We are a young company that equips vocational schools, and we have promised the first ten stations for next term. We need a bench training station on which students program a PLC and touch panel to run a part feeder, a belt conveyor, two sorting stations and a pneumatic vacuum arm.

1. Volume is about 60 a year. We can't pay for dies or moulds before the first schools have paid us. It is a mid-priced product.
2. It fits in 1,050 x 550 mm of bench, stands no higher than 450 mm, and weighs no more than 20 kg, so that two people can carry it.
3. It handles the pucks that schools already own: 24 mm across, 15 mm high, aluminium or plastic. It feeds at least ten without a refill, and holds at least five of each sorted kind.
4. The arm carries 100 g from the end of the belt into a container that students can see into.
5. The belt runs no faster than 150 mm/s, with adjustable speed. A trapped finger feels no more than 20 N from it.
6. Whatever sorts pucks off the belt pushes with no more than 75 N at 6 bar.
7. An emergency stop makes all motion dead and free to push by hand. The PLC stays on, and releasing the button restarts nothing.
8. Supplies are 230 V through an IEC C14 inlet, 100 W at most, and air at 6 bar through a 6 mm hose. Students can touch 24 V only.
9. It survives a 150 N blow on the emergency button, and a hand leaning with 100 N on the conveyor or on a sorting outlet.
10. It takes our PLC (16 inputs, 16 outputs, 76 mm wide, 35 mm rail) and our 4.3-inch panel (cut-out 119 x 93 mm).
11. Teachers can move and reset units with ordinary hand tools.
12. The maker is a general workshop with welding, printing, machining, sheet-metal and woodworking equipment. It buys in castings, mouldings, tube bending, rubber, coatings and electronics.

The designer's answer:

**What the classroom asks for**

Process forces are tiny. An aluminium puck is π/4 x 24² x 15 mm³ x 2.7 = 18 g. Hands set the structure: 150 N on the button, 100 N on whatever sticks out, and fingers near everything that moves. Teachers will also rebuild the line, so the base must accept a screw almost anywhere.

A solid aluminium plate of 906 x 400 x 8 mm weighs 7.8 kg and needs a new hole for each change. I lay four slotted planks, each 100 wide and 25 thick, side by side instead. They give eight slots at 50 mm pitch, above and below. Two cross ties join them and carry the feet. Sprung M4 slot nuts stay where they are set.

**One narrow line**

A 24 mm puck needs little belt. I use a 25 mm belt over a 25 x 25 slotted profile, which is both the belt's bed and the rail for everything along it. A 50 mm belt would add 25 / cos 38° = 32 mm to the sorting stroke.

A motor on the delivery end would hang 290 g on a free end, beside the place where the arm picks. I put it under the middle. Two 24 mm snub rollers lead the return strand down to a 32 mm drive pulley. At 60 rpm the belt runs at π x 33.5 mm x 1/s = 105 mm/s, and a small driver board trims that down.

The gearmotor's rated 0.5 N·m would pull 0.5 / 0.0168 = 30 N, so the belt has to be the fuse. Two take-up screws set 18 N in each strand, at which I estimate slip at 14 N. The crowned pulleys keep the belt central. A stub axle in the drive cover carries the pulley's outer end, so the motor's shaft doesn't take the whole belt load.

**Feeding and sorting**

The magazine is a clear tube over a slotted beam. A cylinder of 40 mm stroke pushes out the lowest puck, and the pusher holds up the rest. Between the floor at 193 mm and the tube's rim at 400 mm there is room for 13 pucks. The floor lies 4 mm above the belt, so a puck steps down onto it.

The inductive sensor comes first, 5 mm above the pucks, and the optical one follows. Each has a cylinder. A pusher square to the belt must hit within the 24 / 105 = 0.23 s in which the puck passes. I set the cylinders at 38° instead, so that a gate which is already out acts as a fence and leads the puck off. At 6 bar a 12 mm bore gives 113 mm² x 0.6 = 68 N; a 16 mm bore would give 121 N.

The stainless chutes slope at 12°. At 22° the floor of the chute nearer the arm would come down to the arm's hoses, which arch beneath it. But tan 12° is 0.21, and bare steel at a friction of 0.35 would hold a puck, so the chutes have a PTFE coat at about 0.1. The stop pin leaves 23 mm on each side, too little for a puck to pass. A single row of five ends 57 mm short of the beam.

**An arm that swings to the front edge**

An electric arm would bring its own controller and teach less PLC. A linear gantry would need a second rail across the deck. I choose a bought rotary table, a profile column, and two bought twin-rod cylinders for lift (50 mm) and reach (25 mm). Each axis is one valve and two switches to the student.

The reach earns its place. The cup picks at 98 mm from the swivel axis. If it also dropped at 98 mm, the collecting tube's foot would overhang the deck's front by 6 mm. Drawn in to 73 mm, it drops into a tube centred at 77 mm, whose 50 mm bore forgives the difference.

Swivel: 0.3 kg taken at 98 mm is 0.0029 kg·m². Reaching 150°/s in 0.1 s needs 0.08 N·m, against 0.35 at the 3.5 bar on which the line runs. Lift: 157 mm² x 0.35 = 55 N against some 5 N of head and load. Cup: at 60 kPa of vacuum a 16.6 mm lip holds 13 N, or nearer 10 when the bellows flattens, against 1 N. A V stop, not the motor, places the puck under the cup, and a 7 mm spring plunger takes up height.

**Power, air and the stop button**

Everything at 230 V sits in an earthed steel box behind the deck: inlet, switch, fuse and a 24 V, 4 A supply. Only a 24 V cord leaves it. The 24 V loads add up to about 1.7 A, or 2.4 A with the belt motor stalled. The line uses 14 inputs and 14 outputs.

The emergency button drops a two-channel safety relay. This cuts valves and motor, and a dump valve vents the manifold. PLC and lamp stay on, and only the start button resets the relay.

The school's 6 bar ends at a filter regulator with a key lock. The maker sets it to 3.5 bar and locks it, and the teacher keeps the key. At 6 bar the feeder would push with 201 mm² x 0.6 = 121 N, and lift and reach with 94 N each. At 3.5 bar it is 70 N and 55 N, and a gate has 40 N. The regulator's range ends at 4 bar, so that even unlocked it holds the feeder to 80 N.

Wires run in slotted ducts to terminals behind the conveyor. Hoses hang in loops beside the arm, with slack for lift, reach and swing.

**Making sixty a year**

At this volume I want no tooling. Profiles are bought from stock and sawn. Plates are laser-cut, and bent where needed with inside radii no smaller than the sheet's thickness. Rollers and rod ends are turned. The clamps are milled from acetal and grip plain round rods by a slit or a set screw, so that sensors and gates can slide and turn. The tube's foot is printed.

The deck is built first, and all that screws on from below goes on while it can still be turned. The conveyor is assembled on the bench with its chutes, where a straight driver reaches each screw, and then set on the deck. Sorting stations, arm and feeder follow, then wires and hoses.

The beam hangs on its rear side, so the endless belt comes off to the front. The price is that feeder, chutes with their brackets, front guide, front tail cheek, front legs and cover come off first, and the end stop is loosened.

**Against the brief**

1. Tooling: met, as long as the profiles are stock ones. Price: not costed. Ten by next term: not shown. Suppliers must first confirm profiles, prices and delivery.
2. Size: met. It is 910 wide, or 913 while the arm swings past at full reach, and 400 high; the depth is 481, from the feed cylinder's tail to the supply box. Mass: about 18 kg of the 20 by estimate, to be summed from the pieces and weighed.
3. Pucks: met, 13 in the magazine and five or more in each chute.
4. Arm: met by calculation, into a clear tube.
5. Belt speed: met, 105 mm/s. Finger force: 14 N by estimate, to be tested.
6. Sorting force: met, 68 N at 6 bar, and 40 N at the 3.5 bar to which the regulator is locked. At 7 bar it would be 79 N, but the regulator's range ends at 4.
7. Emergency stop: met by the circuit, but for the lift; the belt yields to a hand by slipping at about 14 N. A puck held by the cup drops, and a raised head may sink: its 4 N or so must be set against the seals' friction, and a balancing spring added if they give way.
8. Supplies: met, 56 W on the 24 V side with the motor stalled, so the supply may lose 44 W of the 100; C14 inlet, 6 mm hose, 24 V alone in reach.
9. Leaning on the conveyor: met. With 100 N at the end axle, 307 mm from the drive plate's nearer fixing, the profile sees 30,700 / 1,425 mm³ = 22 N/mm² (yield: about 170), and the two screws there share 100 x 385 / 72 = 535 N, or 30 N/mm² in shear. Each end cheek's neck sees 50 x 40 / 30 = 67 N/mm² (yield: about 205). Leaning on a chute: to be tested. The trough sees 26 N/mm² and each bracket screw about 770 N, but the load also twists the beam between chute and drive plate, which is still to be worked out. Blow on the button: to be tested. Spread over the console's width it gives 69 N/mm² at the foot's bend, but the button sits beyond the left edge, where the stress may come near yield; it must be calculated for that edge, and a gusset added to the bend if it does.
10. PLC and panel: met, with 76 mm on a 35 mm rail, 14 of 16 inputs and outputs used, and a 119 x 93 mm cut-out.
11. Resetting: met, with hex keys, spanners and a small screwdriver.

Weak spots: a gate at full stroke comes within about 5 mm of its chute's wall, and even at 3.5 bar feeder (70 N), lift and reach (55 N each) push harder than the gates (40 N). Hands stay out while air is on, but students will forget that, so this stays open: feeder and arm need a clear guard, which isn't in the model yet. The cup's grip and the gates' speed must be tested at 3.5 bar. The program must put a gate out within about 0.3 s of the sensor's signal, and at 250 mm/s the 50 mm stroke alone takes 0.2 s; if that proves too tight, the belt has to run slower. And if the chute's coat wears through, pucks will stick: its wear must be tried before release, or a replaceable PTFE strip laid in.

design.py (build123d, millimetres) builds the pieces and their assembly, and ends with product, the parts list, where each made piece names the folder of its shop programs. Its other words: bodies: what moves as one, the first standing still; joins: how the copies of a body hold; joints: a tree, each at 0 in the pose drawn; stops: copies that meet at the end of a range; couples: gears, screws, belts and cables; springs: their two ends; cables: drawn only; order: each copy with the way it comes from, and how far; show: about six seconds of the product at work; yearly: how many are made in a year; spec: the ratings, loads, sizes and flows of such a product; drives: what moves each axis; tools: tool points with their payload; unit: two parts of one bought reducer or screw. Part 1 of 4:

FILE: design.py
"""PLC training station: part feeder, belt conveyor, two sorting stations and a pneumatic vacuum arm."""

from math import acos, atan2, cos, hypot, radians, sin, sqrt, tan

from build123d import *


# ---------------------------------------------------------------- sizes
# Metric threads: pitch, clearance hole, counterbore for a cap screw, countersink for ISO 10642
PITCH = {3: 0.5, 4: 0.7, 5: 0.8, 6: 1.0}
CLEAR = {3: 3.4, 4: 4.5, 5: 5.5}
CBORE = {3: 6.0, 4: 8.0, 5: 9.0}
CSINK = {3: 6.8, 4: 9.0, 5: 11.3}
EDGE = 0.5  # lead-in chamfers
CLINCH_HOLE, CLINCH_SHANK, CLINCH_H = 5.4, 0.9, 2  # self-clinching nuts M4, of the hard kind for stainless sheet

# Deck of four slotted planks
DECK_L, PLANK_W, PLANK_T, PLANKS = 910, 100, 25, 4
DECK_W = PLANKS * PLANK_W
PLANK_WALL, PLANK_BOSS_W, PLANK_BOSS_H, PLANK_LINE = 2, 7, 11, 8  # chambers and webs
SLOT_PITCH, SLOT_W, SLOT_LIP, SLOT_ROOM, SLOT_DEPTH = 50, 6, 2, 11, 7
SLOT = [SLOT_PITCH / 2 + i * SLOT_PITCH for i in range(2 * PLANKS)]
STRIP_W, STRIP_H, STRIP_T, RIB_H, RIB_PITCH, RIBS, STRIP_SCREW = 35, 15, 2, 0.6, 2.5, 12, 17
PLANK_L = DECK_L - 2 * STRIP_T
TIE_L, TIE_W, TIE_T, TIE_X, FOOT_D, FOOT_H, FOOT_SPAN, FOOT_GRIP = 320, 25, 5, 150, 20, 10, 296, 5.5
TIE_SLOTS = (SLOT[1], SLOT[3], SLOT[4], SLOT[6])
UNDERSIDE = FOOT_H + TIE_T
DECK = UNDERSIDE + PLANK_T

# Slotted wiring duct
DUCT_W, DUCT_H, DUCT_T, DUCT_PITCH, DUCT_GAP, DUCT_SILL = 25, 35, 1.5, 8.5, 4, 14
LEFT_DUCT_X, RIGHT_DUCT_X, REAR_DUCT_Y, DUCT_FRONT = 48.5, 850.5, 380, 1.5
SIDE_DUCT_L = REAR_DUCT_Y - DUCT_W / 2 - DUCT_FRONT
REAR_DUCT_L = RIGHT_DUCT_X - LEFT_DUCT_X + DUCT_W
REAR_DUCT_SCREWS = (100, 450, 800)

# 25 x 25 profile with four slots
BAR, BAR_R, BAR_SLOT_DEPTH, BAR_ROOM, BAR_WEB, BAR_MOUTH, BAR_CORE = 25, 2, 7, 15, 2, 8, 4.2
CORE_TAP = 16

# Conveyor
BELT_Y, BEAM_Z, BELT_W, BELT_T = SLOT[4], 175, 25, 1.5
BEAM_FRONT, BEAM_REAR = BELT_Y - BAR / 2, BELT_Y + BAR / 2
PULLEY_D, PULLEY_W, IDLER_X, TAIL_X = 32, 24, 50, 795
PULLEY_Z = BEAM_Z + BAR / 2 - PULLEY_D / 2
BEARING_BORE, BEARING_D, BEARING_W, PULLEY_BORE = 10, 19, 5, 16  # bearing 6800
BEARING_SEAT, AXLE_D, SEAT_LEAD, AXLE_TAP = BEARING_D - 0.01, BEARING_BORE - 0.02, 0.3, 10  # M7 seat between a shoulder and a shim, slip fit on the axle
CROWN, CROWN_L = 0.2, 5  # the pulleys taper toward both ends, which keeps the belt in the middle
END_SHIM, SNUB_SHIM = 0.3, 1.2  # they leave the bearings 0.4 and 0.6 of end float; the tail pulley takes the thicker ones too
SLEEVE_D, SLEEVE_BORE, SLEEVE_L, SLEEVE_RELIEF = 15, 10.5, PULLEY_W - 2 * BEARING_W - 0.1, 1.1  # between the inner rings
CHEEK_T, CHEEK_R, CHEEK_REACH, CHEEK_TAIL, CHEEK_TAIL_W, CHEEK_SCREWS = 2, 14, 32, 58, 10, (40, 52)
BEAM_GAP = 24  # axle to beam
STAND_OFF, SHIM_W, SHIM_H, SHIM_SCREWS = 1, 22, 20, 6  # shims keep plates, guides and tail cheeks off the belt's edges
TAIL_SHIM_X = TAIL_X - sum(CHEEK_SCREWS) / 2
# The tail axle slides in, to fit the belt, and two screws draw it out: a turn and a half past taut gives 18 N in each strand
TAKE_UP_IN, TAKE_UP_OUT, TAKE_UP_SCREW, TAKE_UP_TAB, TAKE_UP_TAB_W, TAKE_UP_TAB_L = 7, 5, 11, 22, 14, 18
TAKE_UP_Y = BAR / 2 + STAND_OFF + TAKE_UP_SCREW  # from the belt's middle
TAIL_AXLE_L = 2 * TAKE_UP_Y + AXLE_TAP
BEAM_L = TAIL_X - IDLER_X - 2 * BEAM_GAP
DRIVE_X, DRIVE_Z, SNUB_D, SNUB_Z = 399, 100, 24, 146.5  # drive pulley and snub rollers
SNUB_X = PULLEY_D / 2 + BELT_T + SNUB_D / 2
SNUB_AXLE_L = BAR + 2 * STAND_OFF
LEG_T, LEG_BEND, COVER_T = 3, 4, 2
LEG_IN, LEG_OUT, LEG_HEAD, LEG_TOP, LEG_NOSE, LEG_NOSE_R = 57, 74, 131, 158, 19, 11
LEG_Y = BEAM_FRONT - STAND_OFF - COVER_T - LEG_T
LEG_FOOT = SLOT[5] + 8 - LEG_Y  # it reaches out behind the beam, where a driver gets at its screw
PLATE_Y, PLATE_TOP = BEAM_REAR + STAND_OFF, 184
DRIVE_PLATE_W, DRIVE_PLATE_FOOT, DRIVE_PLATE_SCREWS = 104, 48, 36
REAR_LEG_X, REAR_LEG_W = 720, 28
REAR_LEG_BASE, REAR_LEG_KNEE, REAR_LEG_FOOT, REAR_FOOT_SCREWS = 60, 30, 25, 20
COVER_W, COVER_LOW, COVER_EAR, STAY_X, STAY_Z = 130, 48, 8, 45, 126
STUB_L, STUB_COLLAR, STUB_COLLAR_D = 6.5, 1.3, 12.9  # carries the drive pulley's outer bearing
BLOCK_W, BLOCK_H, BLOCK_BOLT_Z, BLOCK_SCREWS, BLOCK_SINK = 30, 29.5, 147.5, 9, 5
MOTOR_D, MOTOR_PCD, MOTOR_BOSS, MOTOR_SHAFT, MOTOR_FLAT, MOTOR_SHAFT_L = 37, 31, 12, 6, 2.5, 21
GUIDE_X, GUIDE_L, GUIDE_LOW, GUIDE_TOP, GUIDE_TAB_H, GUIDE_T = 691, 52, 15, 26, 14, 4
END_SENSOR_X, END_SENSOR_Z, END_EAR_R, END_BRACKET_T = 85, 199, 10, 3
NEST_T, NEST_GAP, NEST_MOUTH, NEST_BACK, NEST_SET = 2, 2, 11, 21, 2.5  # the V that stops a puck under the cup

# Chutes
CHUTE_X, CHUTE_W, CHUTE_L, CHUTE_H, CHUTE_T, CHUTE_SLOPE, CHUTE_Z = (178, 272), 60, 190, 20, 2, 12, 187
CHUTE_GAP, CHUTE_RELIEF = 1, 6  # from the beam to the floor, and to the walls
CHUTE_STUDS = [(x, -down) for x in (-20, 20) for down in (14, 44)]  # welded under the floor
FORK_W, FORK_T, FORK_BACK, FORK_GAP, FORK_SCREWS, STUD_RELIEF = 50, 20, 8, 30, 8, 7.5
STOP_PIN_D, STOP_PIN_H, STOP_PIN_BACK, STOP_PIN_TAP = 10, 26, 8, 11

# Sorting stations, measured from each post
POST_OFFSET, POST_Y, ROD_D, POST_L, POST_LOW, SENSOR_ROD_L = 52, 283, 12, 100, 166, 85
POST_X = [x + POST_OFFSET for x in CHUTE_X]
ROD_Z, ROD_OFFSET, SENSOR_OFFSET, SENSOR_FACE = (247, 231), 19, 32, (229, 209)  # the inductive sensor is set 5 over the pucks
CLAMP_T, SLIT, PINCH, PINCH_SINK = 20, 1.5, 12, 4
POST_FOOT_H, POST_FOOT_W, POST_FOOT_BACK, POST_FLANGE_W, POST_FLANGE_T, POST_FOOT_SCREWS = 16, 22, 18, 44, 8, 17
GATE_Z, GATE_ANGLE, GATE_OFFSET, GATE_STROKE, GATE_D, GATE_L, GATE_SEAT = 200, 38, 21, 50, 16, 30, 28  # each gate leads a puck 5 clear of its chute's left wall
CYL_CLAMP_H, CYL_CLAMP_END, CYL_CLAMP_STEP = 28, 24, 9
CROSS_H, CROSS_LEFT, CROSS_RIGHT = 20, 20, 37
RING_R, RING_T, RING_RAMP, SENSOR_CLAMP_END, SENSOR_D = 13, 8, 15, 44, 18

# Round cylinders to ISO 6432: nose M16 x 1.5, rod M6, ports M5. The open gates have the small bore, which keeps them under 75 N at 6 bar
FEED_BORE, GATE_BORE, CYL_WALL = 16, 12, 0.75
NOSE_D, NOSE_L, CYL_CAP_D, CYL_DEAD, CYL_TAIL = 16, 18, 20, 56, 18
CYL_ROD, CYL_ROD_OUT, CYL_ROD_THREAD, CYL_PORT, CYL_PORT_SEAT, CYL_HEAD, CYL_PISTON = 6, 38, 16, 7.5, 9, 15, 26
ROD_END_TAP, GATE_DOME, PUSHER_NOSE = 14, 7, 1

# Feeder
FEED_X, MAGAZINE_Y, FEED_FLOOR, FEED_STROKE, FEED_BEAM_L = 722, 193, 193, 40, 85
FEED_BEAM_Y = BEAM_FRONT - STAND_OFF - FEED_BEAM_L
FEED_BEAM_Z = FEED_FLOOR - BAR / 2
PUCK_D, PUCK_H = 24, 15
FEED_Z = FEED_FLOOR + PUCK_H / 2
PUSHER_D, PUSHER_L, PUSHER_SEAT = 14, 38, 26
MOUNT_W, MOUNT_SINK, TONGUE_H, TONGUE_L = 28, 6, 4, 3
FEED_POST_Y, FEED_FOOT_L, FEED_FOOT_W, FEED_FOOT_T, FEED_FOOT_SCREWS = 167.5, 70, 30, 8, 25
HOUSING_W, HOUSING_H = BAR + 0.3, 2.5  # the post, as extruded, is let into foot and beam, so that neither can turn on it
FEED_POST_Z = DECK + FEED_FOOT_T - HOUSING_H
FEED_POST_L = FEED_FLOOR - BAR + HOUSING_H - FEED_POST_Z
HOLDER_D, HOLDER_BORE, HOLDER_LOW, HOLDER_L, HOLDER_WINDOW, HOLDER_FLATS, HOLDER_SOCKET = 36, 25, 172, 87, 39, 34, 24
MAGAZINE_D, MAGAZINE_WALL, HEIGHT = 30, 2, 400
MAGAZINE_Z = HOLDER_LOW + HOLDER_L - HOLDER_SOCKET
LINER_D, LINER_PRESS, LINER_MOUTH, LINER_TAPER = 29, 0.08, 26.6, 10
LINER_L = HOLDER_L - HOLDER_SOCKET - HOLDER_WINDOW

# Arm: x across it, y outward from the swivel axis
ARM_X, ARM_Y, ARM_ANGLE, BELT_ANGLE, SWING = 106, 129, 21, 8, 180
ARM_FOOT_L, ARM_FOOT_T, ARM_FOOT_SCREWS, ARM_FOOT_SINK = 84, 8, 14, 3
ROTARY_L, ROTARY_W, ROTARY_H, ROTARY_CAP, ROTARY_SCREWS = 68, 42, 26, 8, 28
RACK_D, RACK_L, RACK_Y, RACK_Z, PINION_D = 12, 40, 11.5, 12.5, 14
TABLE_D, TABLE_TOP, TABLE_PCD, SPIGOT_D, SPIGOT_L = 42, 36, 33, 14, 3
FLANGE_H, FLANGE_SOCKET, FLANGE_SINK, FLANGE_BOLT_SEAT, COLUMN_L = 23, 3, 9, 8, 115
FLANGE_Z = DECK + ARM_FOOT_T + TABLE_TOP
COLUMN_Z = FLANGE_Z + FLANGE_H - FLANGE_SOCKET
TWIN_W, TWIN_T, TWIN_BORE, TWIN_PITCH, TWIN_ROD, TWIN_DEAD, TWIN_HEAD, TWIN_PISTON = 42, 17, 10, 18, 6, 44, 18, 20
TWIN_GAP, TWIN_PLATE, TWIN_PLATE_SCREWS, TWIN_SINK, TWIN_PORT = 1, 8, 16, 2.5, 9
GROOVE_H, GROOVE_MOUTH, GROOVE_FLOOR = 1.5, 10, 12  # the dovetail in which reed switches slide
LIFT_STROKE, LIFT_SCREWS, REACH_STROKE, REACH_SCREWS, REACH_OUT = 50, (15, 75), 25, (14, 50), 8
LIFT_REEDS, REACH_REEDS = ((1, 22), (1, 74)), ((1, 52), (-1, 28))  # side, and distance from the front face
LIFT_Y, LIFT_Z = (BAR + TWIN_T) / 2, COLUMN_Z + COLUMN_L
REACH_PLATE_T, REACH_Y, CUP_Y = 4, 54, 73
REACH_PLATE_Z = LIFT_Z + TWIN_GAP + TWIN_PLATE
REACH_Z = REACH_PLATE_Z + REACH_PLATE_T + TWIN_T / 2
CUP_PLATE_T, CUP_PLATE_R = 2, 11
CUP_PLATE_Z = REACH_Z + TWIN_T / 2 - 1
STEM_D, STEM_Z, STEM_L, CUSHION, CUP_SPRING_L, CUP_BODY_L, CUP_D, CUP_H = 10, 232, 27, 7, 12, 10, 18, 12
CUP_Z = STEM_Z - CUP_SPRING_L - CUP_BODY_L - CUP_H
EJECTOR_D, EJECTOR_L, EJECTOR_Z, EJECTOR_OUT, CLIP_Z = 13, 58, 132, 11.5, 168
PICK_REACH = CUP_Y + REACH_STROKE
PICK_X, PICK_Y = ARM_X - PICK_REACH * sin(radians(BELT_ANGLE)), ARM_Y + PICK_REACH * cos(radians(BELT_ANGLE))

# Collecting tube, under the cup at the end of the swing; the lift's flow controls pass it with 8 to spare
TUBE_REACH, TUBE_D, TUBE_WALL, TUBE_L = 77, 56, 3, 114
TUBE_X, TUBE_Y = ARM_X + TUBE_REACH * sin(radians(BELT_ANGLE)), ARM_Y - TUBE_REACH * cos(radians(BELT_ANGLE))
TUBE_FOOT_D, TUBE_FOOT_H, TUBE_SOCKET, TUBE_WELL_D, TUBE_WELL_H, TUBE_FOOT_FLOOR = 76, 26, 6, 28, 4, 6
TUBE_SCREWS, TUBE_SPARE_HOLE = 7, (-20, 3)

# Console: x from its left edge, s up the sloping face
CONSOLE_X, CONSOLE_Y, CONSOLE_W, CONSOLE_H, CONSOLE_T, CONSOLE_FOOT = 450, 2, 200, 84, 3, 32
CONSOLE_SLOPE, CONSOLE_FACE, WING_W, WING_LOW, CONSOLE_SCREWS = 30, 141, 48, 19, (16, 72, 128, 184)
PANEL_AT, PANEL_W, PANEL_H, PANEL_CUT_W, PANEL_CUT_H, PANEL_DEPTH = (125, 83), 129, 103, 119, 93, 33
STOP_AT, START_AT, EMERGENCY_AT, BUTTON_HOLE = (-25, 50), (36, 50), (-25, 96), 22.3  # holes to IEC 60947-5-1
USB_AT, USB_W, USB_H, USB_SCREWS = (30, 101), 13, 12, 13  # USB type B

# Controls and air supply
RAIL_X, RAIL_L, RAIL_Y, RAIL_W, RAIL_H = 540, 295, SLOT[5], 35, 7.5  # top-hat rail to EN 60715
RELAY_X, SAFETY_X, PLC_X, SENSOR_TERMINALS_X, SUPPLY_TERMINALS_X, TERMINAL_PITCH = 554, 575, 626, 705, 779, 5.2
DRIVER_X, DRIVER_W, DRIVER_T, SPACER_H = 505, 62, 1.6, 8
DRIVER_Y = (SLOT[5] + SLOT[6]) / 2  # behind the conveyor, so that the speed trimmer is reached from above
MANIFOLD_X, MANIFOLD_L, MANIFOLD_W, MANIFOLD_H, VALVE_PITCH, VALVES = 245, 120, 30, 18, 12, 7
DRIVER_PLUGS, DRIVER_PLUG_Y, DRIVER_PLUG_PITCH = (9, -9), 24, 5.08  # supply and motor terminals
SERVICE_X, SERVICE_W, SERVICE_Y, SERVICE_FOOT, SERVICE_H, SERVICE_T, SERVICE_SCREWS = 560, 130, 404, 38, 77, 2, 50
REGULATOR_X, DUMP_X, AIR_Z, AIR_SCREWS = 42, -38, 65, 8  # the filter's bowl hangs 32 over the bench
VALVE_CORD, CORD_CLIP_X, CORD_CLIP_SCREW, CORD_CLIP_T = 5, 246, 10, 1.5

# The box behind the deck that shuts in all that carries 230 V, measured from the middle of its underside
BOX_X, BOX_Y, BOX_L, BOX_W, BOX_H, BOX_T, BOX_LIP = 815, 438, 170, 71, 70, 2, 20
BOX_TONGUE_W, BOX_SCREWS, BOX_COVER_SCREWS, BOX_COVER_T, BOX_COVER_GAP = 130, 55, 73, 1.5, 0.2
VENT_W, VENT_L, VENT_PITCH, VENTS, VENT_ROWS = 3, 18, 12, 12, (20, 48)
SUPPLY_X, SUPPLY_RAIL_L, SUPPLY_RAIL_SCREWS, EARTH_STUD = -8, 68, 22, (55, -22)
INLET_Z, INLET_W, INLET_H, INLET_SCREWS, GLAND_THREAD, SUPPLY_CORD = 35, 47, 28, 20, 12, 6.5

# The lamp stands between the chutes
LAMP_X, LAMP_Y, LAMP_D, LAMP_H, LAMP_FOOT_T, LAMP_SCREWS = 218, SLOT[3], 15, 148, 3, (-14, -26)
TIE_MOUNTS = ((455, 92), (462, 50), (808, 70))

# ---------------------------------------------------------------- modelling helpers
UP, DOWN, LEFT, RIGHT, FRONT, BACK = (0, 0, 1), (0, 0, -1), (-1, 0, 0), (1, 0, 0), (0, -1, 0), (0, 1, 0)
ABOVE, BELOW = (Align.CENTER, Align.CENTER, Align.MIN), (Align.CENTER, Align.CENTER, Align.MAX)
CUT = Mode.SUBTRACT


def at(x, y, z, axis=UP, side=None):
    """A place whose z points along axis, and whose x points along side."""
    return Plane((x, y, z), side or (BACK if axis[0] else RIGHT), axis).location


def block(x0, x1, y0, y1, z0, z1, mode=Mode.ADD):
    with Locations(((x0 + x1) / 2, (y0 + y1) / 2, (z0 + z1) / 2)):
        Box(abs(x1 - x0), abs(y1 - y0), abs(z1 - z0), mode=mode)


def barrel(d, z0, z1, mode=Mode.ADD):
    with Locations((0, 0, (z0 + z1) / 2)):
        Cylinder(d / 2, abs(z1 - z0), mode=mode)


def hexagon(flats, z0, z1, turn=0, mode=Mode.ADD):
    with BuildSketch(Plane.XY.offset(z0)) as outline:
        RegularPolygon(flats / 2, 6, major_radius=False, rotation=turn)
    add(Solid.extrude(outline.sketch.face(), (0, 0, z1 - z0)), mode=mode)


def tapped(size, depth, drilled=None):
    """A thread down from the current places, with three pitches of core hole under it."""
    barrel(size, 0, -depth, CUT)
    barrel(size - PITCH[size], 0, -(drilled or depth + 3 * PITCH[size]), CUT)


def counterbored(size, sink, depth):
    barrel(CBORE[size], 0, -sink, CUT)
    barrel(CLEAR[size], 0, -depth, CUT)


def countersunk(size, depth):
    Cone(CLEAR[size] / 2, CSINK[size] / 2, (CSINK[size] - CLEAR[size]) / 2, align=BELOW, mode=CUT)
    barrel(CLEAR[size], 0, -depth, CUT)


def turned(*points):
    """Half the section of a round piece, from (diameter, z) corners."""
    with BuildSketch(Plane.XZ) as half:
        Polygon(*[(d / 2, z) for d, z in points], align=None)
    return half.sketch


def folded(path, thickness, radius):
    """The section (y, z) of a bent sheet, along its middle line."""
    with BuildSketch(Plane.YZ) as section:
        with BuildLine():
            FilletPolyline(*path, radius=radius + thickness / 2)
        trace(line_width=thickness)
    return section.sketch


def corners(sketch, *points):
    return [min(sketch.vertices(), key=lambda v: hypot(v.X - x, v.Y - y)) for x, y in points]


# ---------------------------------------------------------------- deck
def plank_section():
    half, top, wall = PLANK_W / 2, PLANK_T / 2, PLANK_WALL
    slots = GridLocations(SLOT_PITCH, PLANK_T, 2, 2).local_locations
    with BuildSketch() as chambers:
        Rectangle(PLANK_W - 2 * wall, PLANK_T - 2 * wall)
        with Locations(slots):
            Rectangle(SLOT_ROOM + 2 * wall, 2 * (SLOT_DEPTH + wall), mode=CUT)
        with GridLocations(SLOT_PITCH / 2, 0, 3, 1):
            Rectangle(wall, PLANK_T, mode=CUT)
        with Locations((0, top)):
            Rectangle(PLANK_BOSS_W, 2 * PLANK_BOSS_H, mode=CUT)
    with BuildSketch() as section:
        RectangleRounded(PLANK_W, PLANK_T, 0.8)
        add(chambers.sketch, mode=CUT)
        with Locations(slots):
            Rectangle(SLOT_W, 2 * SLOT_DEPTH, mode=CUT)
        with GridLocations(SLOT_PITCH, PLANK_T - SLOT_LIP - SLOT_DEPTH, 2, 2):
            Rectangle(SLOT_ROOM, SLOT_DEPTH - SLOT_LIP, mode=CUT)
        with Locations((-half, top - PLANK_LINE), (half, top - PLANK_LINE)):
            Rectangle(0.9, 0.9, rotation=45, mode=CUT)
    return section.sketch


def make_deck_plank():
    with BuildPart() as plank:
        extrude(Plane.YZ * plank_section(), amount=PLANK_L / 2, both=True)
        with Locations((0, 0, PLANK_T / 2)), GridLocations(DECK_L - 2 * STRIP_SCREW, 0, 2, 1):
            tapped(3, 7, 8.5)
    return plank.part


def make_front_plank():
    """The console is screwed on from below, through its first slot."""
    with BuildPart() as plank:
        add(make_deck_plank())
        with Locations(*[at(CONSOLE_X + x - DECK_L / 2, SLOT[0] - PLANK_W / 2, -PLANK_T / 2, DOWN) for x in CONSOLE_SCREWS]):
            counterbored(4, SLOT_DEPTH, PLANK_T)
    return plank.part


def strip_section():
    with BuildSketch() as section:
        Polygon((0, STRIP_T - STRIP_H), (STRIP_T, STRIP_T - STRIP_H), (STRIP_T, 0), (STRIP_W, 0), (STRIP_W, STRIP_T), (0, STRIP_T), align=None)
        with Locations((STRIP_W / 2, STRIP_T + RIB_H / 2)), GridLocations(RIB_PITCH, 0, RIBS, 1):
            Trapezoid(RIB_PITCH - 0.5, RIB_H, 55)
    return section.sketch


def make_end_strip():
    with BuildPart() as strip:
        extrude(Plane.XZ * strip_section(), amount=DECK_W / 2, both=True)
        with Locations((STRIP_SCREW, 0, STRIP_T + RIB_H)), GridLocations(0, DECK_W - PLANK_W, 1, 2):
            countersunk(3, STRIP_T + RIB_H)
    return strip.part


def make_cross_tie():
    with BuildPart() as tie:
        Box(TIE_W, TIE_L, TIE_T, align=ABOVE)
        with Locations(*[(0, y - DECK_W / 2) for y in TIE_SLOTS]):
            Hole(CLEAR[4] / 2)
        with GridLocations(0, FOOT_SPAN, 1, 2):
            Hole(4 / 2)
    return tie.part


# ---------------------------------------------------------------- conveyor
def bar_section():
    face, web = BAR / 2, BAR_WEB / sqrt(2)
    floor, lip = face - BAR_SLOT_DEPTH, face - SLOT_LIP
    flank = [(BAR_MOUTH / 2, face), (SLOT_W / 2, face - 0.8), (SLOT_W / 2, lip), (BAR_ROOM / 2, lip), (BAR_ROOM / 2, BAR_ROOM / 2 + web), (floor - web, floor)]
    with BuildSketch() as section:
        RectangleRounded(BAR, BAR, BAR_R)
        with PolarLocations(0, 4):
            Polygon(*flank[::-1], *[(-x, y) for x, y in flank], align=None, mode=CUT)
        Circle(BAR_CORE / 2, mode=CUT)
    return section.sketch


def make_conveyor_beam():
    with BuildPart() as beam:
        extrude(bar_section(), amount=BEAM_L)
    return beam.part


def make_cheek():
    rise = BEAM_Z - PULLEY_Z
    with BuildPart() as cheek:
        with BuildSketch() as outline:
            Circle(CHEEK_R)
            Rectangle(CHEEK_REACH, 2 * CHEEK_R, align=(Align.MIN, Align.CENTER))
            with Locations((CHEEK_TAIL / 2, rise)):
                RectangleRounded(CHEEK_TAIL, CHEEK_TAIL_W, 2)
            fillet(corners(outline, *[(CHEEK_REACH, y) for y in (-CHEEK_R, rise - CHEEK_TAIL_W / 2, rise + CHEEK_TAIL_W / 2, CHEEK_R)]), 1)
        extrude(amount=CHEEK_T)
        Hole(CLEAR[5] / 2)
        with Locations(*[(x, rise) for x in CHEEK_SCREWS]):
            Hole(CLEAR[4] / 2)
    return cheek.part


def make_rear_tail_cheek():
    """A cheek with a slot for the axle, and a tab that the take-up screw pulls against."""
    middle = CHEEK_T / 2
    with BuildPart() as cheek:
        add(make_cheek())
        tab = folded([(-AXLE_D, middle), (middle - TAKE_UP_TAB, middle), (middle - TAKE_UP_TAB, TAKE_UP_TAB_L)], CHEEK_T, CHEEK_T)
        extrude(Rot(0, 0, -90) * tab, amount=TAKE_UP_TAB_W / 2, both=True)
        fillet(cheek.edges().filter_by(Axis.X).group_by(Axis.Z)[-1], 3)
        with BuildSketch():
            with Locations(((TAKE_UP_IN - TAKE_UP_OUT) / 2, 0)):
                SlotCenterToCenter(TAKE_UP_IN + TAKE_UP_OUT, BEARING_BORE + 0.2)
        extrude(amount=CHEEK_T, mode=CUT)
        with Locations(at(-TAKE_UP_TAB, 0, TAKE_UP_SCREW, LEFT)):
            barrel(CLEAR[4], 0, -CHEEK_T, CUT)
    return cheek.part


def make_front_tail_cheek():
    with BuildPart() as cheek:
        add(make_rear_tail_cheek())
        mirror(about=Plane.XZ, mode=Mode.REPLACE)
    return cheek.part


def make_beam_shim():
    """It bridges the beam's slot, and drops over two screws that are already started."""
    with BuildPart() as shim:
        with BuildSketch():
            RectangleRounded(SHIM_W, SHIM_H, 1)
            with Locations((0, -SHIM_H / 2)), GridLocations(2 * SHIM_SCREWS, 0, 2, 1):
                SlotCenterToCenter(SHIM_H, CLEAR[4], rotation=90, mode=CUT)
        extrude(amount=STAND_OFF)
    return shim.part


def rim(diameter, crown):
    """A roller's outside, from one end toward its middle."""
    end, small = PULLEY_W / 2, diameter - 2 * crown
    return [(small - 2 * EDGE, end), (small, end - EDGE), *[(diameter, end - CROWN_L)] * (crown > 0)]


def mirrored(half):
    return [*half, *[(d, -z) for d, z in half[::-1]]]


def roller(diameter, crown):
    """A roller with a seat for a 6800 bearing in each end."""
    end, seat = PULLEY_W / 2, PULLEY_W / 2 - BEARING_W
    bore = [(PULLEY_BORE, seat), (BEARING_SEAT, seat), (BEARING_SEAT, end - SEAT_LEAD), (BEARING_SEAT + 2 * SEAT_LEAD, end)]
    with BuildPart() as part:
        revolve(turned(*mirrored(bore + rim(diameter, crown))), Axis.Z)
    return part.part


def make_end_pulley():
    return roller(PULLEY_D, CROWN)


def make_snub_roller():
    return roller(SNUB_D, 0)


def make_bearing_spacer():
    """It nearly fills the roller's bore, and leads the axle from one bearing to the other; its ends touch the inner rings only."""
    end = SLEEVE_L / 2
    with BuildPart() as spacer:
        revolve(turned(*mirrored([(SLEEVE_BORE, end - EDGE), (SLEEVE_BORE + 2 * EDGE, end), (SLEEVE_D - 2 * SLEEVE_RELIEF, end), (SLEEVE_D, end - SLEEVE_RELIEF)])), Axis.Z)
    return spacer.part


def axle(length, size):
    """It stands still, with a screw in each end."""
    with BuildPart() as part:
        Cylinder(AXLE_D / 2, length)
        chamfer(part.edges().filter_by(GeomType.CIRCLE), SEAT_LEAD)
        with Locations(at(0, 0, length / 2), at(0, 0, -length / 2, DOWN)):
            tapped(size, AXLE_TAP, length / 2)
    return part.part


def make_end_axle():
    return axle(BAR, 5)


def make_snub_axle():
    return axle(SNUB_AXLE_L, 4)


def make_tail_axle():
    """Its ends stand out through the cheeks, and are tapped across for the take-up screws."""
    with BuildPart() as part:
        Cylinder(AXLE_D / 2, TAIL_AXLE_L)
        chamfer(part.edges().filter_by(GeomType.CIRCLE), SEAT_LEAD)
        with Locations(*[at(0, 0, side * TAKE_UP_Y, RIGHT) for side in (-1, 1)]):
            Hole(4 / 2)
    return part.part


def make_stub_axle():
    """Screwed to the drive cover; it takes 23 of the belt's 36 N off the gearmotor's shaft."""
    with BuildPart() as part:
        revolve(turned((5, 0), (STUB_COLLAR_D, 0), (STUB_COLLAR_D, STUB_COLLAR), (AXLE_D, STUB_COLLAR), (AXLE_D, STUB_L - SEAT_LEAD), (AXLE_D - 2 * SEAT_LEAD, STUB_L), (5, STUB_L)), Axis.Z)
    return part.part


SET_SCREW_Z = 4  # from the middle of the drive pulley toward the motor


def make_drive_pulley():
    """The motor's shaft enters at +z; the other end has a seat for a 6800 bearing."""
    end, outside = PULLEY_W / 2, rim(PULLEY_D, CROWN)
    with BuildPart() as pulley:
        seat = [(BEARING_SEAT + 2 * SEAT_LEAD, -end), (BEARING_SEAT, SEAT_LEAD - end), (BEARING_SEAT, BEARING_W - end), (PULLEY_BORE, BEARING_W - end), (PULLEY_BORE, STUB_L - end)]
        revolve(turned(*seat, (MOTOR_SHAFT, STUB_L - end), (MOTOR_SHAFT, end - EDGE), (MOTOR_SHAFT + 2 * EDGE, end), *mirrored(outside)), Axis.Z)
        with Locations(at(PULLEY_D / 2, 0, SET_SCREW_Z, RIGHT)):
            barrel(4, 0, -PULLEY_D / 2, CUT)
    return pulley.part


def standing_plate(width, foot):
    """An upright behind the beam with a foot to the rear (or, if foot is negative, to the front); origin at the bottom of its front face."""
    middle = LEG_T / 2
    with BuildPart() as plate:
        extrude(folded([(middle, PLATE_TOP - DECK), (middle, middle), (foot + LEG_T * (foot < 0), middle)], LEG_T, LEG_BEND), amount=width / 2, both=True)
        fillet(plate.edges().filter_by(Axis.Y).group_by(Axis.Z)[-1], 3)
    return plate.part


def make_drive_plate():
    with BuildPart() as plate:
        add(standing_plate(DRIVE_PLATE_W, DRIVE_PLATE_FOOT))
        with Locations(at(0, 0, -DECK, FRONT)):
            with Locations((0, DRIVE_Z)):
                barrel(MOTOR_BOSS + 0.2, 0, -LEG_T, CUT)
                with PolarLocations(MOTOR_PCD / 2, 4, 45):
                    countersunk(3, LEG_T)
            holes = [(SNUB_X, SNUB_Z), (STAY_X, STAY_Z), (DRIVE_PLATE_SCREWS - SHIM_SCREWS, BEAM_Z), (DRIVE_PLATE_SCREWS + SHIM_SCREWS, BEAM_Z)]
            with Locations(*[(side * x, z) for side in (-1, 1) for x, z in holes]):
                barrel(CLEAR[4], 0, -LEG_T, CUT)
            with Locations((0, BLOCK_BOLT_Z)):
                barrel(CLEAR[5], 0, -LEG_T, CUT)
        with Locations((0, SLOT[5] - PLATE_Y)), GridLocations(2 * DRIVE_PLATE_SCREWS, 0, 2, 1):
            barrel(CLEAR[4], 0, LEG_T, CUT)
    return plate.part


def make_rear_leg():
    base, neck, top = REAR_LEG_BASE / 2, REAR_LEG_W / 2, PLATE_TOP - DECK
    with BuildPart() as leg:
        add(standing_plate(REAR_LEG_BASE, -REAR_LEG_FOOT))
        with BuildSketch(Plane.XZ):
            Polygon((base, REAR_LEG_KNEE), (base, top), (neck, top), (neck, BEAM_Z - BAR / 2 - DECK), align=None)
            mirror(about=Plane.YZ)
        extrude(amount=-LEG_T, mode=CUT)
        fillet(leg.edges().filter_by(Axis.Y).group_by(Axis.Z)[-1], 3)
        for place, half in ((at(0, 0, BEAM_Z - DECK, FRONT), SHIM_SCREWS), (at(0, SLOT[4] - PLATE_Y, LEG_T), REAR_FOOT_SCREWS)):
            with Locations(place), GridLocations(2 * half, 0, 2, 1):
                barrel(CLEAR[4], 0, -LEG_T, CUT)
    return leg.part


def make_right_leg():
    middle, head, top = LEG_T / 2, LEG_HEAD - DECK, LEG_TOP - DECK
    with BuildPart() as leg:
        extrude(Pos(LEG_IN, 0, 0) * folded([(middle, head), (middle, middle), (LEG_FOOT, middle)], LEG_T, LEG_BEND), amount=LEG_OUT - LEG_IN, dir=RIGHT)
        with BuildSketch(Plane.XZ) as outline:
            Polygon((LEG_NOSE, head), (LEG_OUT, head), (LEG_OUT, top), (LEG_NOSE, top), align=None)
            fillet(corners(outline, (LEG_NOSE, top)), LEG_NOSE_R)
            fillet(corners(outline, (LEG_NOSE, head), (LEG_OUT, top)), 2)
        extrude(amount=-LEG_T)
        with Locations(at(SNUB_X, 0, SNUB_Z - DECK, FRONT)):
            countersunk(4, LEG_T)
        with Locations(((LEG_IN + LEG_OUT) / 2, SLOT[5] - LEG_Y)):
            barrel(CLEAR[4], 0, LEG_T, CUT)
    return leg.part


def make_left_leg():
    with BuildPart() as leg:
        add(make_right_leg())
        mirror(about=Plane.YZ, mode=Mode.REPLACE)
    return leg.part


def make_drive_cover():
    """Origin on the drive pulley's axis; its two ears are clamped behind the legs, and two stays tie it to the drive plate."""
    low, high, ear = COVER_LOW - DRIVE_Z, LEG_HEAD - DRIVE_Z, SNUB_Z - DRIVE_Z
    with BuildPart() as cover:
        with BuildSketch():
            with Locations((0, (low + high) / 2)):
                RectangleRounded(COVER_W, high - low, 3)
            with Locations((0, high)), GridLocations(2 * SNUB_X, 0, 2, 1):
                SlotCenterToCenter(2 * (ear - high), 2 * COVER_EAR, rotation=90)
        extrude(amount=COVER_T)
        with Locations(*[(side * x, z) for side in (-1, 1) for x, z in ((SNUB_X, ear), (STAY_X, STAY_Z - DRIVE_Z))]):
            Hole(CLEAR[4] / 2)
        Hole(CLEAR[5] / 2)
    return cover.part


BLOCK_FRONT, BLOCK_REAR = LEG_Y + LEG_T - BELT_Y, PLATE_Y - BELT_Y


def make_beam_block():
    """Origin in the middle of the beam's underside."""
    with BuildPart() as part:
        block(-BLOCK_W / 2, BLOCK_W / 2, BLOCK_FRONT, BLOCK_REAR, -BLOCK_H, 0)
        with Locations(at(0, 0, -BLOCK_H, DOWN)), GridLocations(2 * BLOCK_SCREWS, 0, 2, 1):
            counterbored(4, BLOCK_SINK, BLOCK_H)
        with Locations(at(0, BLOCK_FRONT, BLOCK_BOLT_Z - BEAM_Z + BAR / 2, FRONT)):
            counterbored(5, BLOCK_SINK, BLOCK_REAR - BLOCK_FRONT)
    return part.part


def make_belt_guide():
    """Origin between its two screws."""
    tab, low = SHIM_W / 2, -GUIDE_TAB_H / 2
    with BuildPart() as guide:
        with BuildSketch() as outline:
            Polygon((-tab, low), (tab, low), (tab, GUIDE_TOP), (tab - GUIDE_L, GUIDE_TOP), (tab - GUIDE_L, GUIDE_LOW), (-tab, GUIDE_LOW), align=None)  # tab
            fillet(outline.vertices(), 1.5)
        extrude(amount=GUIDE_T)
        with GridLocations(2 * SHIM_SCREWS, 0, 2, 1):
            Hole(CLEAR[4] / 2)
    return guide.part


def make_sensor_bracket():
    """Origin on the belt-end sensor; it shares the screws of the rear cheek."""
    screws = [(IDLER_X + x - END_SENSOR_X, BEAM_Z - END_SENSOR_Z) for x in CHEEK_SCREWS]
    with BuildPart() as bracket:
        with BuildSketch():
            Circle(END_EAR_R)
            with Locations(*screws):
                Circle(6.5)
            make_hull()
        extrude(amount=END_BRACKET_T)
        Hole(8 / 2)  # M8 x 1
        with Locations(*screws):
            Hole(CLEAR[4] / 2)
    return bracket.part


NEST_Z, NEST_REAR = BEAM_Z + BAR / 2 + BELT_T + NEST_GAP, BEAM_REAR + CHEEK_T - PICK_Y


def make_end_stop():
    """The belt runs a puck into its square V, which centres it under the cup; origin on that puck's axis, level with the V's underside.
    It is clamped between rear cheek and sensor bracket, and its slots let it be set to the cup."""
    t, apex, slot = NEST_T, -PUCK_D / 2 * sqrt(2), BEAM_Z - NEST_Z
    tip, screws = apex + NEST_MOUTH, [IDLER_X + x - PICK_X for x in CHEEK_SCREWS]
    with BuildPart() as stop:
        with BuildSketch() as nest:
            Polygon((tip, NEST_MOUTH), (-NEST_BACK, NEST_MOUTH), (-NEST_BACK, -2), (NEST_MOUTH - NEST_BACK - 2, -NEST_MOUTH), (tip, -NEST_MOUTH), (apex, 0), align=None)
            fillet(corners(nest, (apex, 0), (tip, -NEST_MOUTH), (-NEST_BACK, -2)), 1)
        extrude(amount=t)
        neck = folded([(NEST_MOUTH, t / 2), (NEST_REAR + t / 2, t / 2), (NEST_REAR + t / 2, slot)], t, t)
        extrude(Pos(-NEST_BACK, 0, 0) * neck, amount=NEST_BACK + tip, dir=RIGHT)
        with BuildSketch(Plane.XZ.offset(-NEST_REAR)) as plate:
            with Locations((-NEST_BACK, slot)):
                Rectangle(NEST_BACK + screws[1] + 9, 16, align=(Align.MIN, Align.CENTER))
            fillet([*plate.vertices().group_by(Axis.X)[-1], *corners(plate, (-NEST_BACK, slot - 8))], 2)
        extrude(amount=-t)
        with BuildSketch(Plane.XZ.offset(-NEST_REAR)):
            with Locations(*[(x, slot) for x in screws]):
                SlotCenterToCenter(2 * NEST_SET, CLEAR[4])
        extrude(amount=-t, mode=CUT)
    return stop.part


# ---------------------------------------------------------------- sorting stations
def make_chute():
    """Origin where the plane of the floor meets the beam; the floor runs toward -y.
    Bare steel (friction 0.35) would hold a puck on this slope, so it has a clear PTFE coat (0.1)."""
    t, half, flat = CHUTE_T, CHUTE_W / 2, CHUTE_W / 2 - 2 * CHUTE_T
    with BuildPart() as chute:
        trough = folded([(t / 2 - half, CHUTE_H - t), (t / 2 - half, -t / 2), (half - t / 2, -t / 2), (half - t / 2, CHUTE_H - t)], t, t)
        extrude(Pos(0, -CHUTE_L, 0) * Rot(0, 0, 90) * trough, amount=CHUTE_L - CHUTE_RELIEF, dir=BACK)
        chamfer(chute.edges().filter_by(Axis.X).group_by(Axis.Z)[-1].group_by(Axis.Y)[-1], 5)
        chamfer(chute.edges().filter_by(Axis.X).group_by(Axis.Z)[-1].group_by(Axis.Y)[0], 8)
        fillet([edge for edge in chute.edges().filter_by(Axis.X) if edge.center().Z > CHUTE_H / 4], 3)
        block(-flat, flat, -CHUTE_RELIEF, -CHUTE_GAP, -t, 0)
        with Locations((0, STOP_PIN_BACK - CHUTE_L)):
            Hole(CLEAR[4] / 2)
    return chute.part


CHUTE_SEAT = Pos(0, 0, CHUTE_Z - BEAM_Z) * Rot(CHUTE_SLOPE, 0, 0)
FORK_TOP = CHUTE_Z - BEAM_Z - CHUTE_T / cos(radians(CHUTE_SLOPE))
FORK_H, FORK_FALL = FORK_T / cos(radians(CHUTE_SLOPE)), FORK_W * tan(radians(CHUTE_SLOPE))
FORK_HOLES = [CHUTE_SEAT * Pos(x, y, -CHUTE_T) for x, y in CHUTE_STUDS]


def make_chute_bracket():
    """A sloping fork from square bar that carries a chute; origin on the beam's front slot."""
    tip = FORK_TOP - FORK_FALL
    with BuildPart() as fork:
        with BuildSketch(Plane.YZ):
            Polygon((-FORK_W, tip - FORK_H), (0, FORK_TOP - FORK_H), (0, FORK_TOP), (-FORK_W, tip), align=None)
        extrude(amount=FORK_W / 2, both=True)
        block(-FORK_GAP / 2, FORK_GAP / 2, -FORK_W, -FORK_BACK, -BAR, BAR, CUT)
        with Locations(at(0, 0, 0, BACK)), GridLocations(2 * FORK_SCREWS, 0, 2, 1):
            barrel(CLEAR[4], 0, -FORK_BACK, CUT)
        with Locations(*FORK_HOLES):
            barrel(CLEAR[4], 0, -FORK_T, CUT)
            Cone(CLEAR[4] / 2, STUD_RELIEF / 2, (STUD_RELIEF - CLEAR[4]) / 2, align=BELOW, mode=CUT)
    return fork.part


def make_stop_pin():
    with BuildPart() as pin:
        Cylinder(STOP_PIN_D / 2, STOP_PIN_H, align=ABOVE)
        chamfer(pin.edges().filter_by(GeomType.CIRCLE), EDGE)
        with Locations(at(0, 0, 0, DOWN)):
            tapped(4, STOP_PIN_TAP)
    return pin.part


def plain_rod(length):
    with BuildPart() as rod:
        Cylinder(ROD_D / 2, length, align=ABOVE)
        chamfer(rod.edges().filter_by(GeomType.CIRCLE), EDGE)
    return rod.part


def make_post():
    return plain_rod(POST_L)


def make_sensor_rod():
    return plain_rod(SENSOR_ROD_L)


def pinch_hole(thickness):
    """For an M4 screw across a slit: clear in the near half, tapped in the far one."""
    counterbored(4, PINCH_SINK, thickness / 2)
    barrel(4, 0, -thickness, CUT)


POST_FOOT_REACH = POST_Y - BEAM_REAR


def make_post_foot():
    stem, flange, root = POST_FOOT_W / 2, POST_FLANGE_W / 2, POST_FLANGE_T - POST_FOOT_REACH
    with BuildPart() as foot:
        with BuildSketch() as outline:
            side = [(flange, -POST_FOOT_REACH), (flange, root), (stem, root), (stem, POST_FOOT_BACK)]
            Polygon(*side, *[(-x, y) for x, y in side[::-1]], align=None)
            fillet(corners(outline, (stem, root), (-stem, root), (stem, POST_FOOT_BACK), (-stem, POST_FOOT_BACK)), 2.2)
        extrude(amount=POST_FOOT_H / 2, both=True)
        Hole(ROD_D / 2)
        block(-SLIT / 2, SLIT / 2, 0, POST_FOOT_BACK, -POST_FOOT_H, POST_FOOT_H, CUT)
        with Locations(at(stem, PINCH, 0, RIGHT)):
            pinch_hole(POST_FOOT_W)
        with Locations(at(0, root, 0, BACK)), GridLocations(2 * POST_FOOT_SCREWS, 0, 2, 1):
            barrel(CLEAR[4], 0, -POST_FLANGE_T, CUT)
    return foot.part


def make_cylinder_clamp():
    left = GATE_OFFSET + CYL_CLAMP_H / 2
    with BuildPart() as clamp:
        with BuildSketch(Plane.XZ):
            with Locations(((CYL_CLAMP_END - left) / 2, 0)):
                SlotOverall(CYL_CLAMP_END + left, CYL_CLAMP_H)
        extrude(amount=CLAMP_T / 2, both=True)
        block(-left, -CYL_CLAMP_STEP, 0, CLAMP_T, -CYL_CLAMP_H, CYL_CLAMP_H, CUT)
        Hole(ROD_D / 2)
        block(0, CYL_CLAMP_END, -SLIT / 2, SLIT / 2, -CYL_CLAMP_H, CYL_CLAMP_H, CUT)
        with Locations(at(-GATE_OFFSET, 0, 0, FRONT)):
            Hole((NOSE_D + 0.2) / 2)
        with Locations(at(PINCH, -CLAMP_T / 2, 0, FRONT)):
            pinch_hole(CLAMP_T)
    return clamp.part


def make_cross_clamp():
    with BuildPart() as clamp:
        with BuildSketch(Plane.XZ) as outline:
            with Locations((-CROSS_LEFT, 0)):
                Rectangle(CROSS_LEFT + CROSS_RIGHT, CROSS_H, align=(Align.MIN, Align.CENTER))
            fillet(outline.vertices().group_by(Axis.X)[0], CROSS_H / 2 - 1)
            fillet(outline.vertices().group_by(Axis.X)[-1], 3)
            with Locations((ROD_OFFSET, 0)):
                Circle(ROD_D / 2, mode=CUT)
                Rectangle(CROSS_RIGHT, SLIT, align=(Align.MIN, Align.CENTER), mode=CUT)
        extrude(amount=CLAMP_T / 2, both=True)
        Hole(ROD_D / 2)
        block(-CROSS_LEFT, 0, -SLIT / 2, SLIT / 2, -CROSS_H, CROSS_H, CUT)
        with Locations(at(-PINCH, -CLAMP_T / 2, 0, FRONT)):
            pinch_hole(CLAMP_T)
        with Locations((ROD_OFFSET + PINCH, 0, CROSS_H / 2)):
            pinch_hole(CROSS_H)
    return clamp.part


def sensor_clamp_plan():
    with BuildSketch() as plan:
        Circle(RING_R)
        Rectangle(SENSOR_CLAMP_END, CLAMP_T, align=(Align.MIN, Align.CENTER))
        waist = sqrt(RING_R**2 - (CLAMP_T / 2) ** 2)
        fillet(corners(plan, (waist, CLAMP_T / 2), (waist, -CLAMP_T / 2)), 8)
    return plan.sketch


def sensor_clamp_front():
    knee = SENSOR_OFFSET - ROD_D / 2
    side = [(-RING_R, RING_T / 2), (RING_RAMP + 2, RING_T / 2), (knee, CLAMP_T / 2), (SENSOR_CLAMP_END, CLAMP_T / 2)]
    with BuildSketch() as front:
        Polygon(*[(x, -z) for x, z in side], *side[::-1], align=None)
        fillet(corners(front, *[(x, up * z) for x, z in side[1:] for up in (1, -1)]), 6)
    return front.sketch


def make_sensor_clamp():
    """Origin on the sensor's axis."""
    with BuildPart() as clamp:
        extrude(sensor_clamp_plan(), amount=CLAMP_T, both=True)
        extrude(Plane.XZ * sensor_clamp_front(), amount=CLAMP_T, both=True, mode=Mode.INTERSECT)
        Hole((SENSOR_D + 0.5) / 2)  # for M18 x 1
        with Locations(at(SENSOR_OFFSET, 0, 0, FRONT)):
            Hole(ROD_D / 2)
        with Locations(at(SENSOR_CLAMP_END, 0, 0, RIGHT)):
            barrel(3, 0, SENSOR_OFFSET - SENSOR_CLAMP_END, CUT)
    return clamp.part


def rod_end(diameter, length, ease, nose):
    """Screws onto the M6 rod of a cylinder; ease is the chamfer or fillet of its nose."""
    with BuildPart() as part:
        Cylinder(diameter / 2, length, align=ABOVE)
        ease(part.edges().group_by(Axis.Z)[-1], nose)
        chamfer(part.edges().group_by(Axis.Z)[0], EDGE)
        with Locations(at(0, 0, 0, DOWN)):
            tapped(CYL_ROD, ROD_END_TAP)
    return part.part


def make_gate():
    return rod_end(GATE_D, GATE_L, fillet, GATE_DOME)


# ---------------------------------------------------------------- feeder
def make_pusher():
    return rod_end(PUSHER_D, PUSHER_L, chamfer, PUSHER_NOSE)


def make_feeder_foot():
    with BuildPart() as foot:
        Box(FEED_FOOT_L, FEED_FOOT_W, FEED_FOOT_T, align=ABOVE)
        with Locations((0, 0, FEED_FOOT_T)):
            Box(HOUSING_W, FEED_FOOT_W, HOUSING_H, align=BELOW, mode=CUT)
        with Locations(at(0, 0, 0, DOWN)):
            countersunk(5, FEED_FOOT_T)
        with Locations((0, SLOT[3] - FEED_POST_Y)), GridLocations(2 * FEED_FOOT_SCREWS, 0, 2, 1):
            Hole(CLEAR[4] / 2)
    return foot.part


def make_feeder_post():
    with BuildPart() as post:
        extrude(bar_section(), amount=FEED_POST_L)
        with Locations(at(0, 0, 0, DOWN), at(0, 0, FEED_POST_L)):
            barrel(5, 0, -CORE_TAP, CUT)
    return post.part


def make_feeder_beam():
    """Along z from the cylinder's end; the pucks slide on its -y face."""
    with BuildPart() as beam:
        extrude(bar_section(), amount=FEED_BEAM_L)
        barrel(5, 0, CORE_TAP, CUT)
        with Locations(at(0, -BAR / 2, FEED_POST_Y - FEED_BEAM_Y, FRONT)):
            counterbored(5, BAR_SLOT_DEPTH, BAR)
        with Locations(at(0, BAR / 2, FEED_POST_Y - FEED_BEAM_Y, BACK)):
            Box(BAR, HOUSING_W, HOUSING_H, align=BELOW, mode=CUT)
    return beam.part


MOUNT_DROP = FEED_Z - FEED_BEAM_Z  # from the cylinder's axis to the core of the feeder beam


def make_cylinder_mount():
    """Origin where the cylinder's shoulder seats; a tongue in the beam's lower slot keeps it upright."""
    low = MOUNT_DROP + BAR / 2
    with BuildPart() as mount:
        with BuildSketch() as outline:
            Circle(MOUNT_W / 2)
            Polygon((-MOUNT_W / 2, 0), (-MOUNT_W / 2, -low), (MOUNT_W / 2, -low), (MOUNT_W / 2, 0), align=None)
            fillet(outline.vertices().group_by(Axis.Y)[0], 2)
        extrude(amount=-NOSE_L)
        with BuildSketch(Plane.XY.offset(-NOSE_L)):
            with Locations((0, TONGUE_H / 2 + 1 - low)):
                RectangleRounded(SLOT_W - 0.2, TONGUE_H, 1)
        extrude(amount=-TONGUE_L)
        Hole(NOSE_D / 2)  # M16 x 1.5
        with Locations(at(MOUNT_W / 2, 0, -NOSE_L / 2, RIGHT)):
            barrel(4, 0, -MOUNT_W / 2, CUT)  # a set screw locks the cylinder with its ports down
        with Locations((0, -MOUNT_DROP)):
            counterbored(5, MOUNT_SINK, NOSE_L)
    return mount.part

def make_magazine_holder():
    """Its two legs straddle the feeder beam; the gap between them is the window for pusher and puck."""
    socket, seat = MAGAZINE_D + 0.2, HOLDER_L - HOLDER_SOCKET
    with BuildPart() as holder:
        revolve(turned((HOLDER_BORE, 0), (HOLDER_D - 2 * EDGE, 0), (HOLDER_D, EDGE), (HOLDER_D, HOLDER_L - EDGE), (HOLDER_D - 2 * EDGE, HOLDER_L), (socket + 2 * EDGE, HOLDER_L),
                       (socket, HOLDER_L - EDGE), (socket, seat), (LINER_D + 0.6, seat), (LINER_D, seat - 0.3), (LINER_D, HOLDER_WINDOW), (HOLDER_BORE, HOLDER_WINDOW)), Axis.Z)
        Box(BAR + 0.1, HOLDER_D, HOLDER_WINDOW, align=ABOVE, mode=CUT)
        with GridLocations(HOLDER_FLATS + 4, 0, 2, 1):
            Box(4, HOLDER_D, HOLDER_WINDOW, align=ABOVE, mode=CUT)
        with Locations(at(0, 0, FEED_BEAM_Z - HOLDER_LOW, RIGHT)):
            Hole(CLEAR[4] / 2)
        with Locations(at(0, 0, FEED_Z - HOLDER_LOW, RIGHT)):
            barrel(8, 0, HOLDER_D, CUT)  # M8 x 1 for the magazine sensor
    return holder.part


def make_magazine_liner():
    """Acetal (friction 0.2), in which a tilted puck can't wedge; its long taper leads the pucks in from the wider tube."""
    outside = LINER_D + LINER_PRESS
    with BuildPart() as liner:
        revolve(turned((HOLDER_BORE + 2 * EDGE, 0), (outside - 2 * EDGE, 0), (outside, EDGE), (outside, LINER_L), (LINER_MOUTH, LINER_L), (HOLDER_BORE, LINER_L - LINER_TAPER), (HOLDER_BORE, EDGE)), Axis.Z)
    return liner.part


def clear_tube(diameter, wall, length):
    with BuildPart() as tube:
        Cylinder(diameter / 2, length, align=ABOVE)
        Hole(diameter / 2 - wall)
        chamfer(tube.edges().filter_by(GeomType.CIRCLE), 0.3)
    return tube.part


def make_magazine_tube():
    return clear_tube(MAGAZINE_D, MAGAZINE_WALL, HEIGHT - MAGAZINE_Z)


def make_puck():
    with BuildPart() as puck:
        Cylinder(PUCK_D / 2, PUCK_H, align=ABOVE)
        chamfer(puck.edges().filter_by(GeomType.CIRCLE), 1)
    return puck.part


# ---------------------------------------------------------------- arm
def make_arm_foot():
    with BuildPart() as foot:
        Box(ARM_FOOT_L, ROTARY_W, ARM_FOOT_T, align=ABOVE)
        fillet(foot.edges().filter_by(Axis.Z), 1.5)
        with Locations((0, SLOT[2] - ARM_Y, ARM_FOOT_T)), GridLocations(2 * ARM_FOOT_SCREWS, 0, 2, 1):
            counterbored(4, ARM_FOOT_SINK, ARM_FOOT_T)
        with GridLocations(2 * ROTARY_SCREWS, 0, 2, 1):
            Hole(4 / 2)
    return foot.part


def make_arm_flange():
    """A spigot centres it on the rotary table; the square socket clocks the column."""
    with BuildPart() as flange:
        revolve(turned((0, -SPIGOT_L), (SPIGOT_D - 0.05 - 2 * EDGE, -SPIGOT_L), (SPIGOT_D - 0.05, EDGE - SPIGOT_L), (SPIGOT_D - 0.05, 0), (TABLE_D - 2 * EDGE, 0), (TABLE_D, EDGE),
                       (TABLE_D, FLANGE_H - EDGE), (TABLE_D - 2 * EDGE, FLANGE_H), (0, FLANGE_H)), Axis.Z)
        with BuildSketch(Plane.XY.offset(FLANGE_H)):
            RectangleRounded(BAR + 0.2, BAR + 0.2, BAR_R + 0.1)
        extrude(amount=-FLANGE_SOCKET, mode=CUT)
        with Locations(at(0, 0, -SPIGOT_L, DOWN)):
            counterbored(5, SPIGOT_L + FLANGE_BOLT_SEAT, SPIGOT_L + FLANGE_H)
        with Locations((0, 0, FLANGE_H)), PolarLocations(TABLE_PCD / 2, 4):
            counterbored(3, FLANGE_SINK, FLANGE_H)
    return flange.part


def make_arm_column():
    with BuildPart() as column:
        extrude(bar_section(), amount=COLUMN_L)
        barrel(5, 0, CORE_TAP, CUT)
    return column.part


def make_reach_plate():
    """Joins the lift's end plate to the reach cylinder; origin on the lift's axis."""
    screws = [REACH_Y - back - LIFT_Y for back in REACH_SCREWS]
    with BuildPart() as plate:
        with BuildSketch() as outline:
            Rectangle(TWIN_W, TWIN_T)
            with Locations((0, sum(screws) / 2)):
                Rectangle(BAR, screws[0] - screws[1] + 14)
            fillet(outline.vertices(), 2)
        extrude(amount=REACH_PLATE_T)
        with Locations((0, 0, REACH_PLATE_T)), GridLocations(2 * TWIN_PLATE_SCREWS, 0, 2, 1):
            countersunk(3, REACH_PLATE_T)
        with Locations(*[(0, y) for y in screws]):
            Hole(CLEAR[4] / 2)
    return plate.part


CUP_OVERHANG = CUP_Y - REACH_Y - TWIN_GAP - TWIN_PLATE / 2


def make_cup_plate():
    """Origin over the middle of the reach cylinder's end plate."""
    with BuildPart() as plate:
        with BuildSketch() as outline:
            RectangleRounded(TWIN_W, TWIN_PLATE + 1, 2)
            with Locations((0, CUP_OVERHANG)):
                Circle(CUP_PLATE_R)
                Rectangle(2 * CUP_PLATE_R, CUP_OVERHANG, align=(Align.CENTER, Align.MAX))
            fillet(corners(outline, (CUP_PLATE_R, TWIN_PLATE / 2), (-CUP_PLATE_R, TWIN_PLATE / 2)), 4)
        extrude(amount=CUP_PLATE_T)
        with Locations((0, CUP_OVERHANG)):
            Hole((STEM_D + 0.2) / 2)
        with GridLocations(2 * TWIN_PLATE_SCREWS, 0, 2, 1):
            Hole(CLEAR[3] / 2)
    return plate.part


def make_collecting_tube():
    return clear_tube(TUBE_D, TUBE_WALL, TUBE_L)


def make_tube_foot():
    """The well is shallow, so that fingers get the first puck out."""
    floor = TUBE_FOOT_H - TUBE_SOCKET
    with BuildPart() as foot:
        Cylinder(TUBE_FOOT_D / 2, TUBE_FOOT_H, align=ABOVE)
        fillet(foot.edges().group_by(Axis.Z)[-1], 3)
        chamfer(foot.edges().group_by(Axis.Z)[0], EDGE)
        barrel(TUBE_D + 0.4, floor, TUBE_FOOT_H, CUT)
        chamfer(foot.edges().group_by(Axis.Z)[-1].sort_by(SortBy.RADIUS)[0], EDGE)
        barrel(TUBE_WELL_D, floor - TUBE_WELL_H, floor, CUT)
        fillet(foot.edges(Select.LAST).filter_by(GeomType.CIRCLE).sort_by(Axis.Z)[-1], 2)
        with Locations((0, SLOT[1] - TUBE_Y, floor)), GridLocations(2 * TUBE_SCREWS, 0, 2, 1):
            counterbored(4, floor - TUBE_FOOT_FLOOR, floor)
        with Locations(TUBE_SPARE_HOLE):
            Hole(CLEAR[4] / 2)
    return foot.part


# ---------------------------------------------------------------- console and controls
CONSOLE_PLANE = Plane((0, 0, CONSOLE_H), RIGHT, (0, -sin(radians(CONSOLE_SLOPE)), cos(radians(CONSOLE_SLOPE))))


def make_console():
    """Origin at the bottom left corner of its front face."""
    t, start = CONSOLE_T, 8
    knee = (t / 2, CONSOLE_H - t / 2 * tan(radians(45 - CONSOLE_SLOPE / 2)))
    end = CONSOLE_PLANE.from_local_coords((0, start, -t / 2))
    with BuildPart() as console:
        extrude(folded([(CONSOLE_FOOT, t / 2), (t / 2, t / 2), knee, (end.Y, end.Z)], t, t), amount=CONSOLE_W, dir=RIGHT)
        with BuildSketch(CONSOLE_PLANE) as face:
            Polygon((0, start), (CONSOLE_W, start), (CONSOLE_W, CONSOLE_FACE), (-WING_W, CONSOLE_FACE), (-WING_W, WING_LOW), (0, WING_LOW), align=None)
            fillet(corners(face, (CONSOLE_W, CONSOLE_FACE), (-WING_W, CONSOLE_FACE), (-WING_W, WING_LOW), (0, WING_LOW)), 7)
            with Locations(PANEL_AT):
                RectangleRounded(PANEL_CUT_W, PANEL_CUT_H, 1, mode=CUT)
            with Locations(STOP_AT, START_AT, EMERGENCY_AT):
                Circle(BUTTON_HOLE / 2, mode=CUT)
            with Locations(USB_AT):
                RectangleRounded(USB_W, USB_H, 1, mode=CUT)
                with GridLocations(2 * USB_SCREWS, 0, 2, 1):
                    Circle(CLEAR[3] / 2, mode=CUT)
        extrude(amount=-t)
        with Locations(*[(x, SLOT[0] - CONSOLE_Y) for x in CONSOLE_SCREWS]):
            barrel(CLINCH_HOLE, 0, t, CUT)
    return console.part
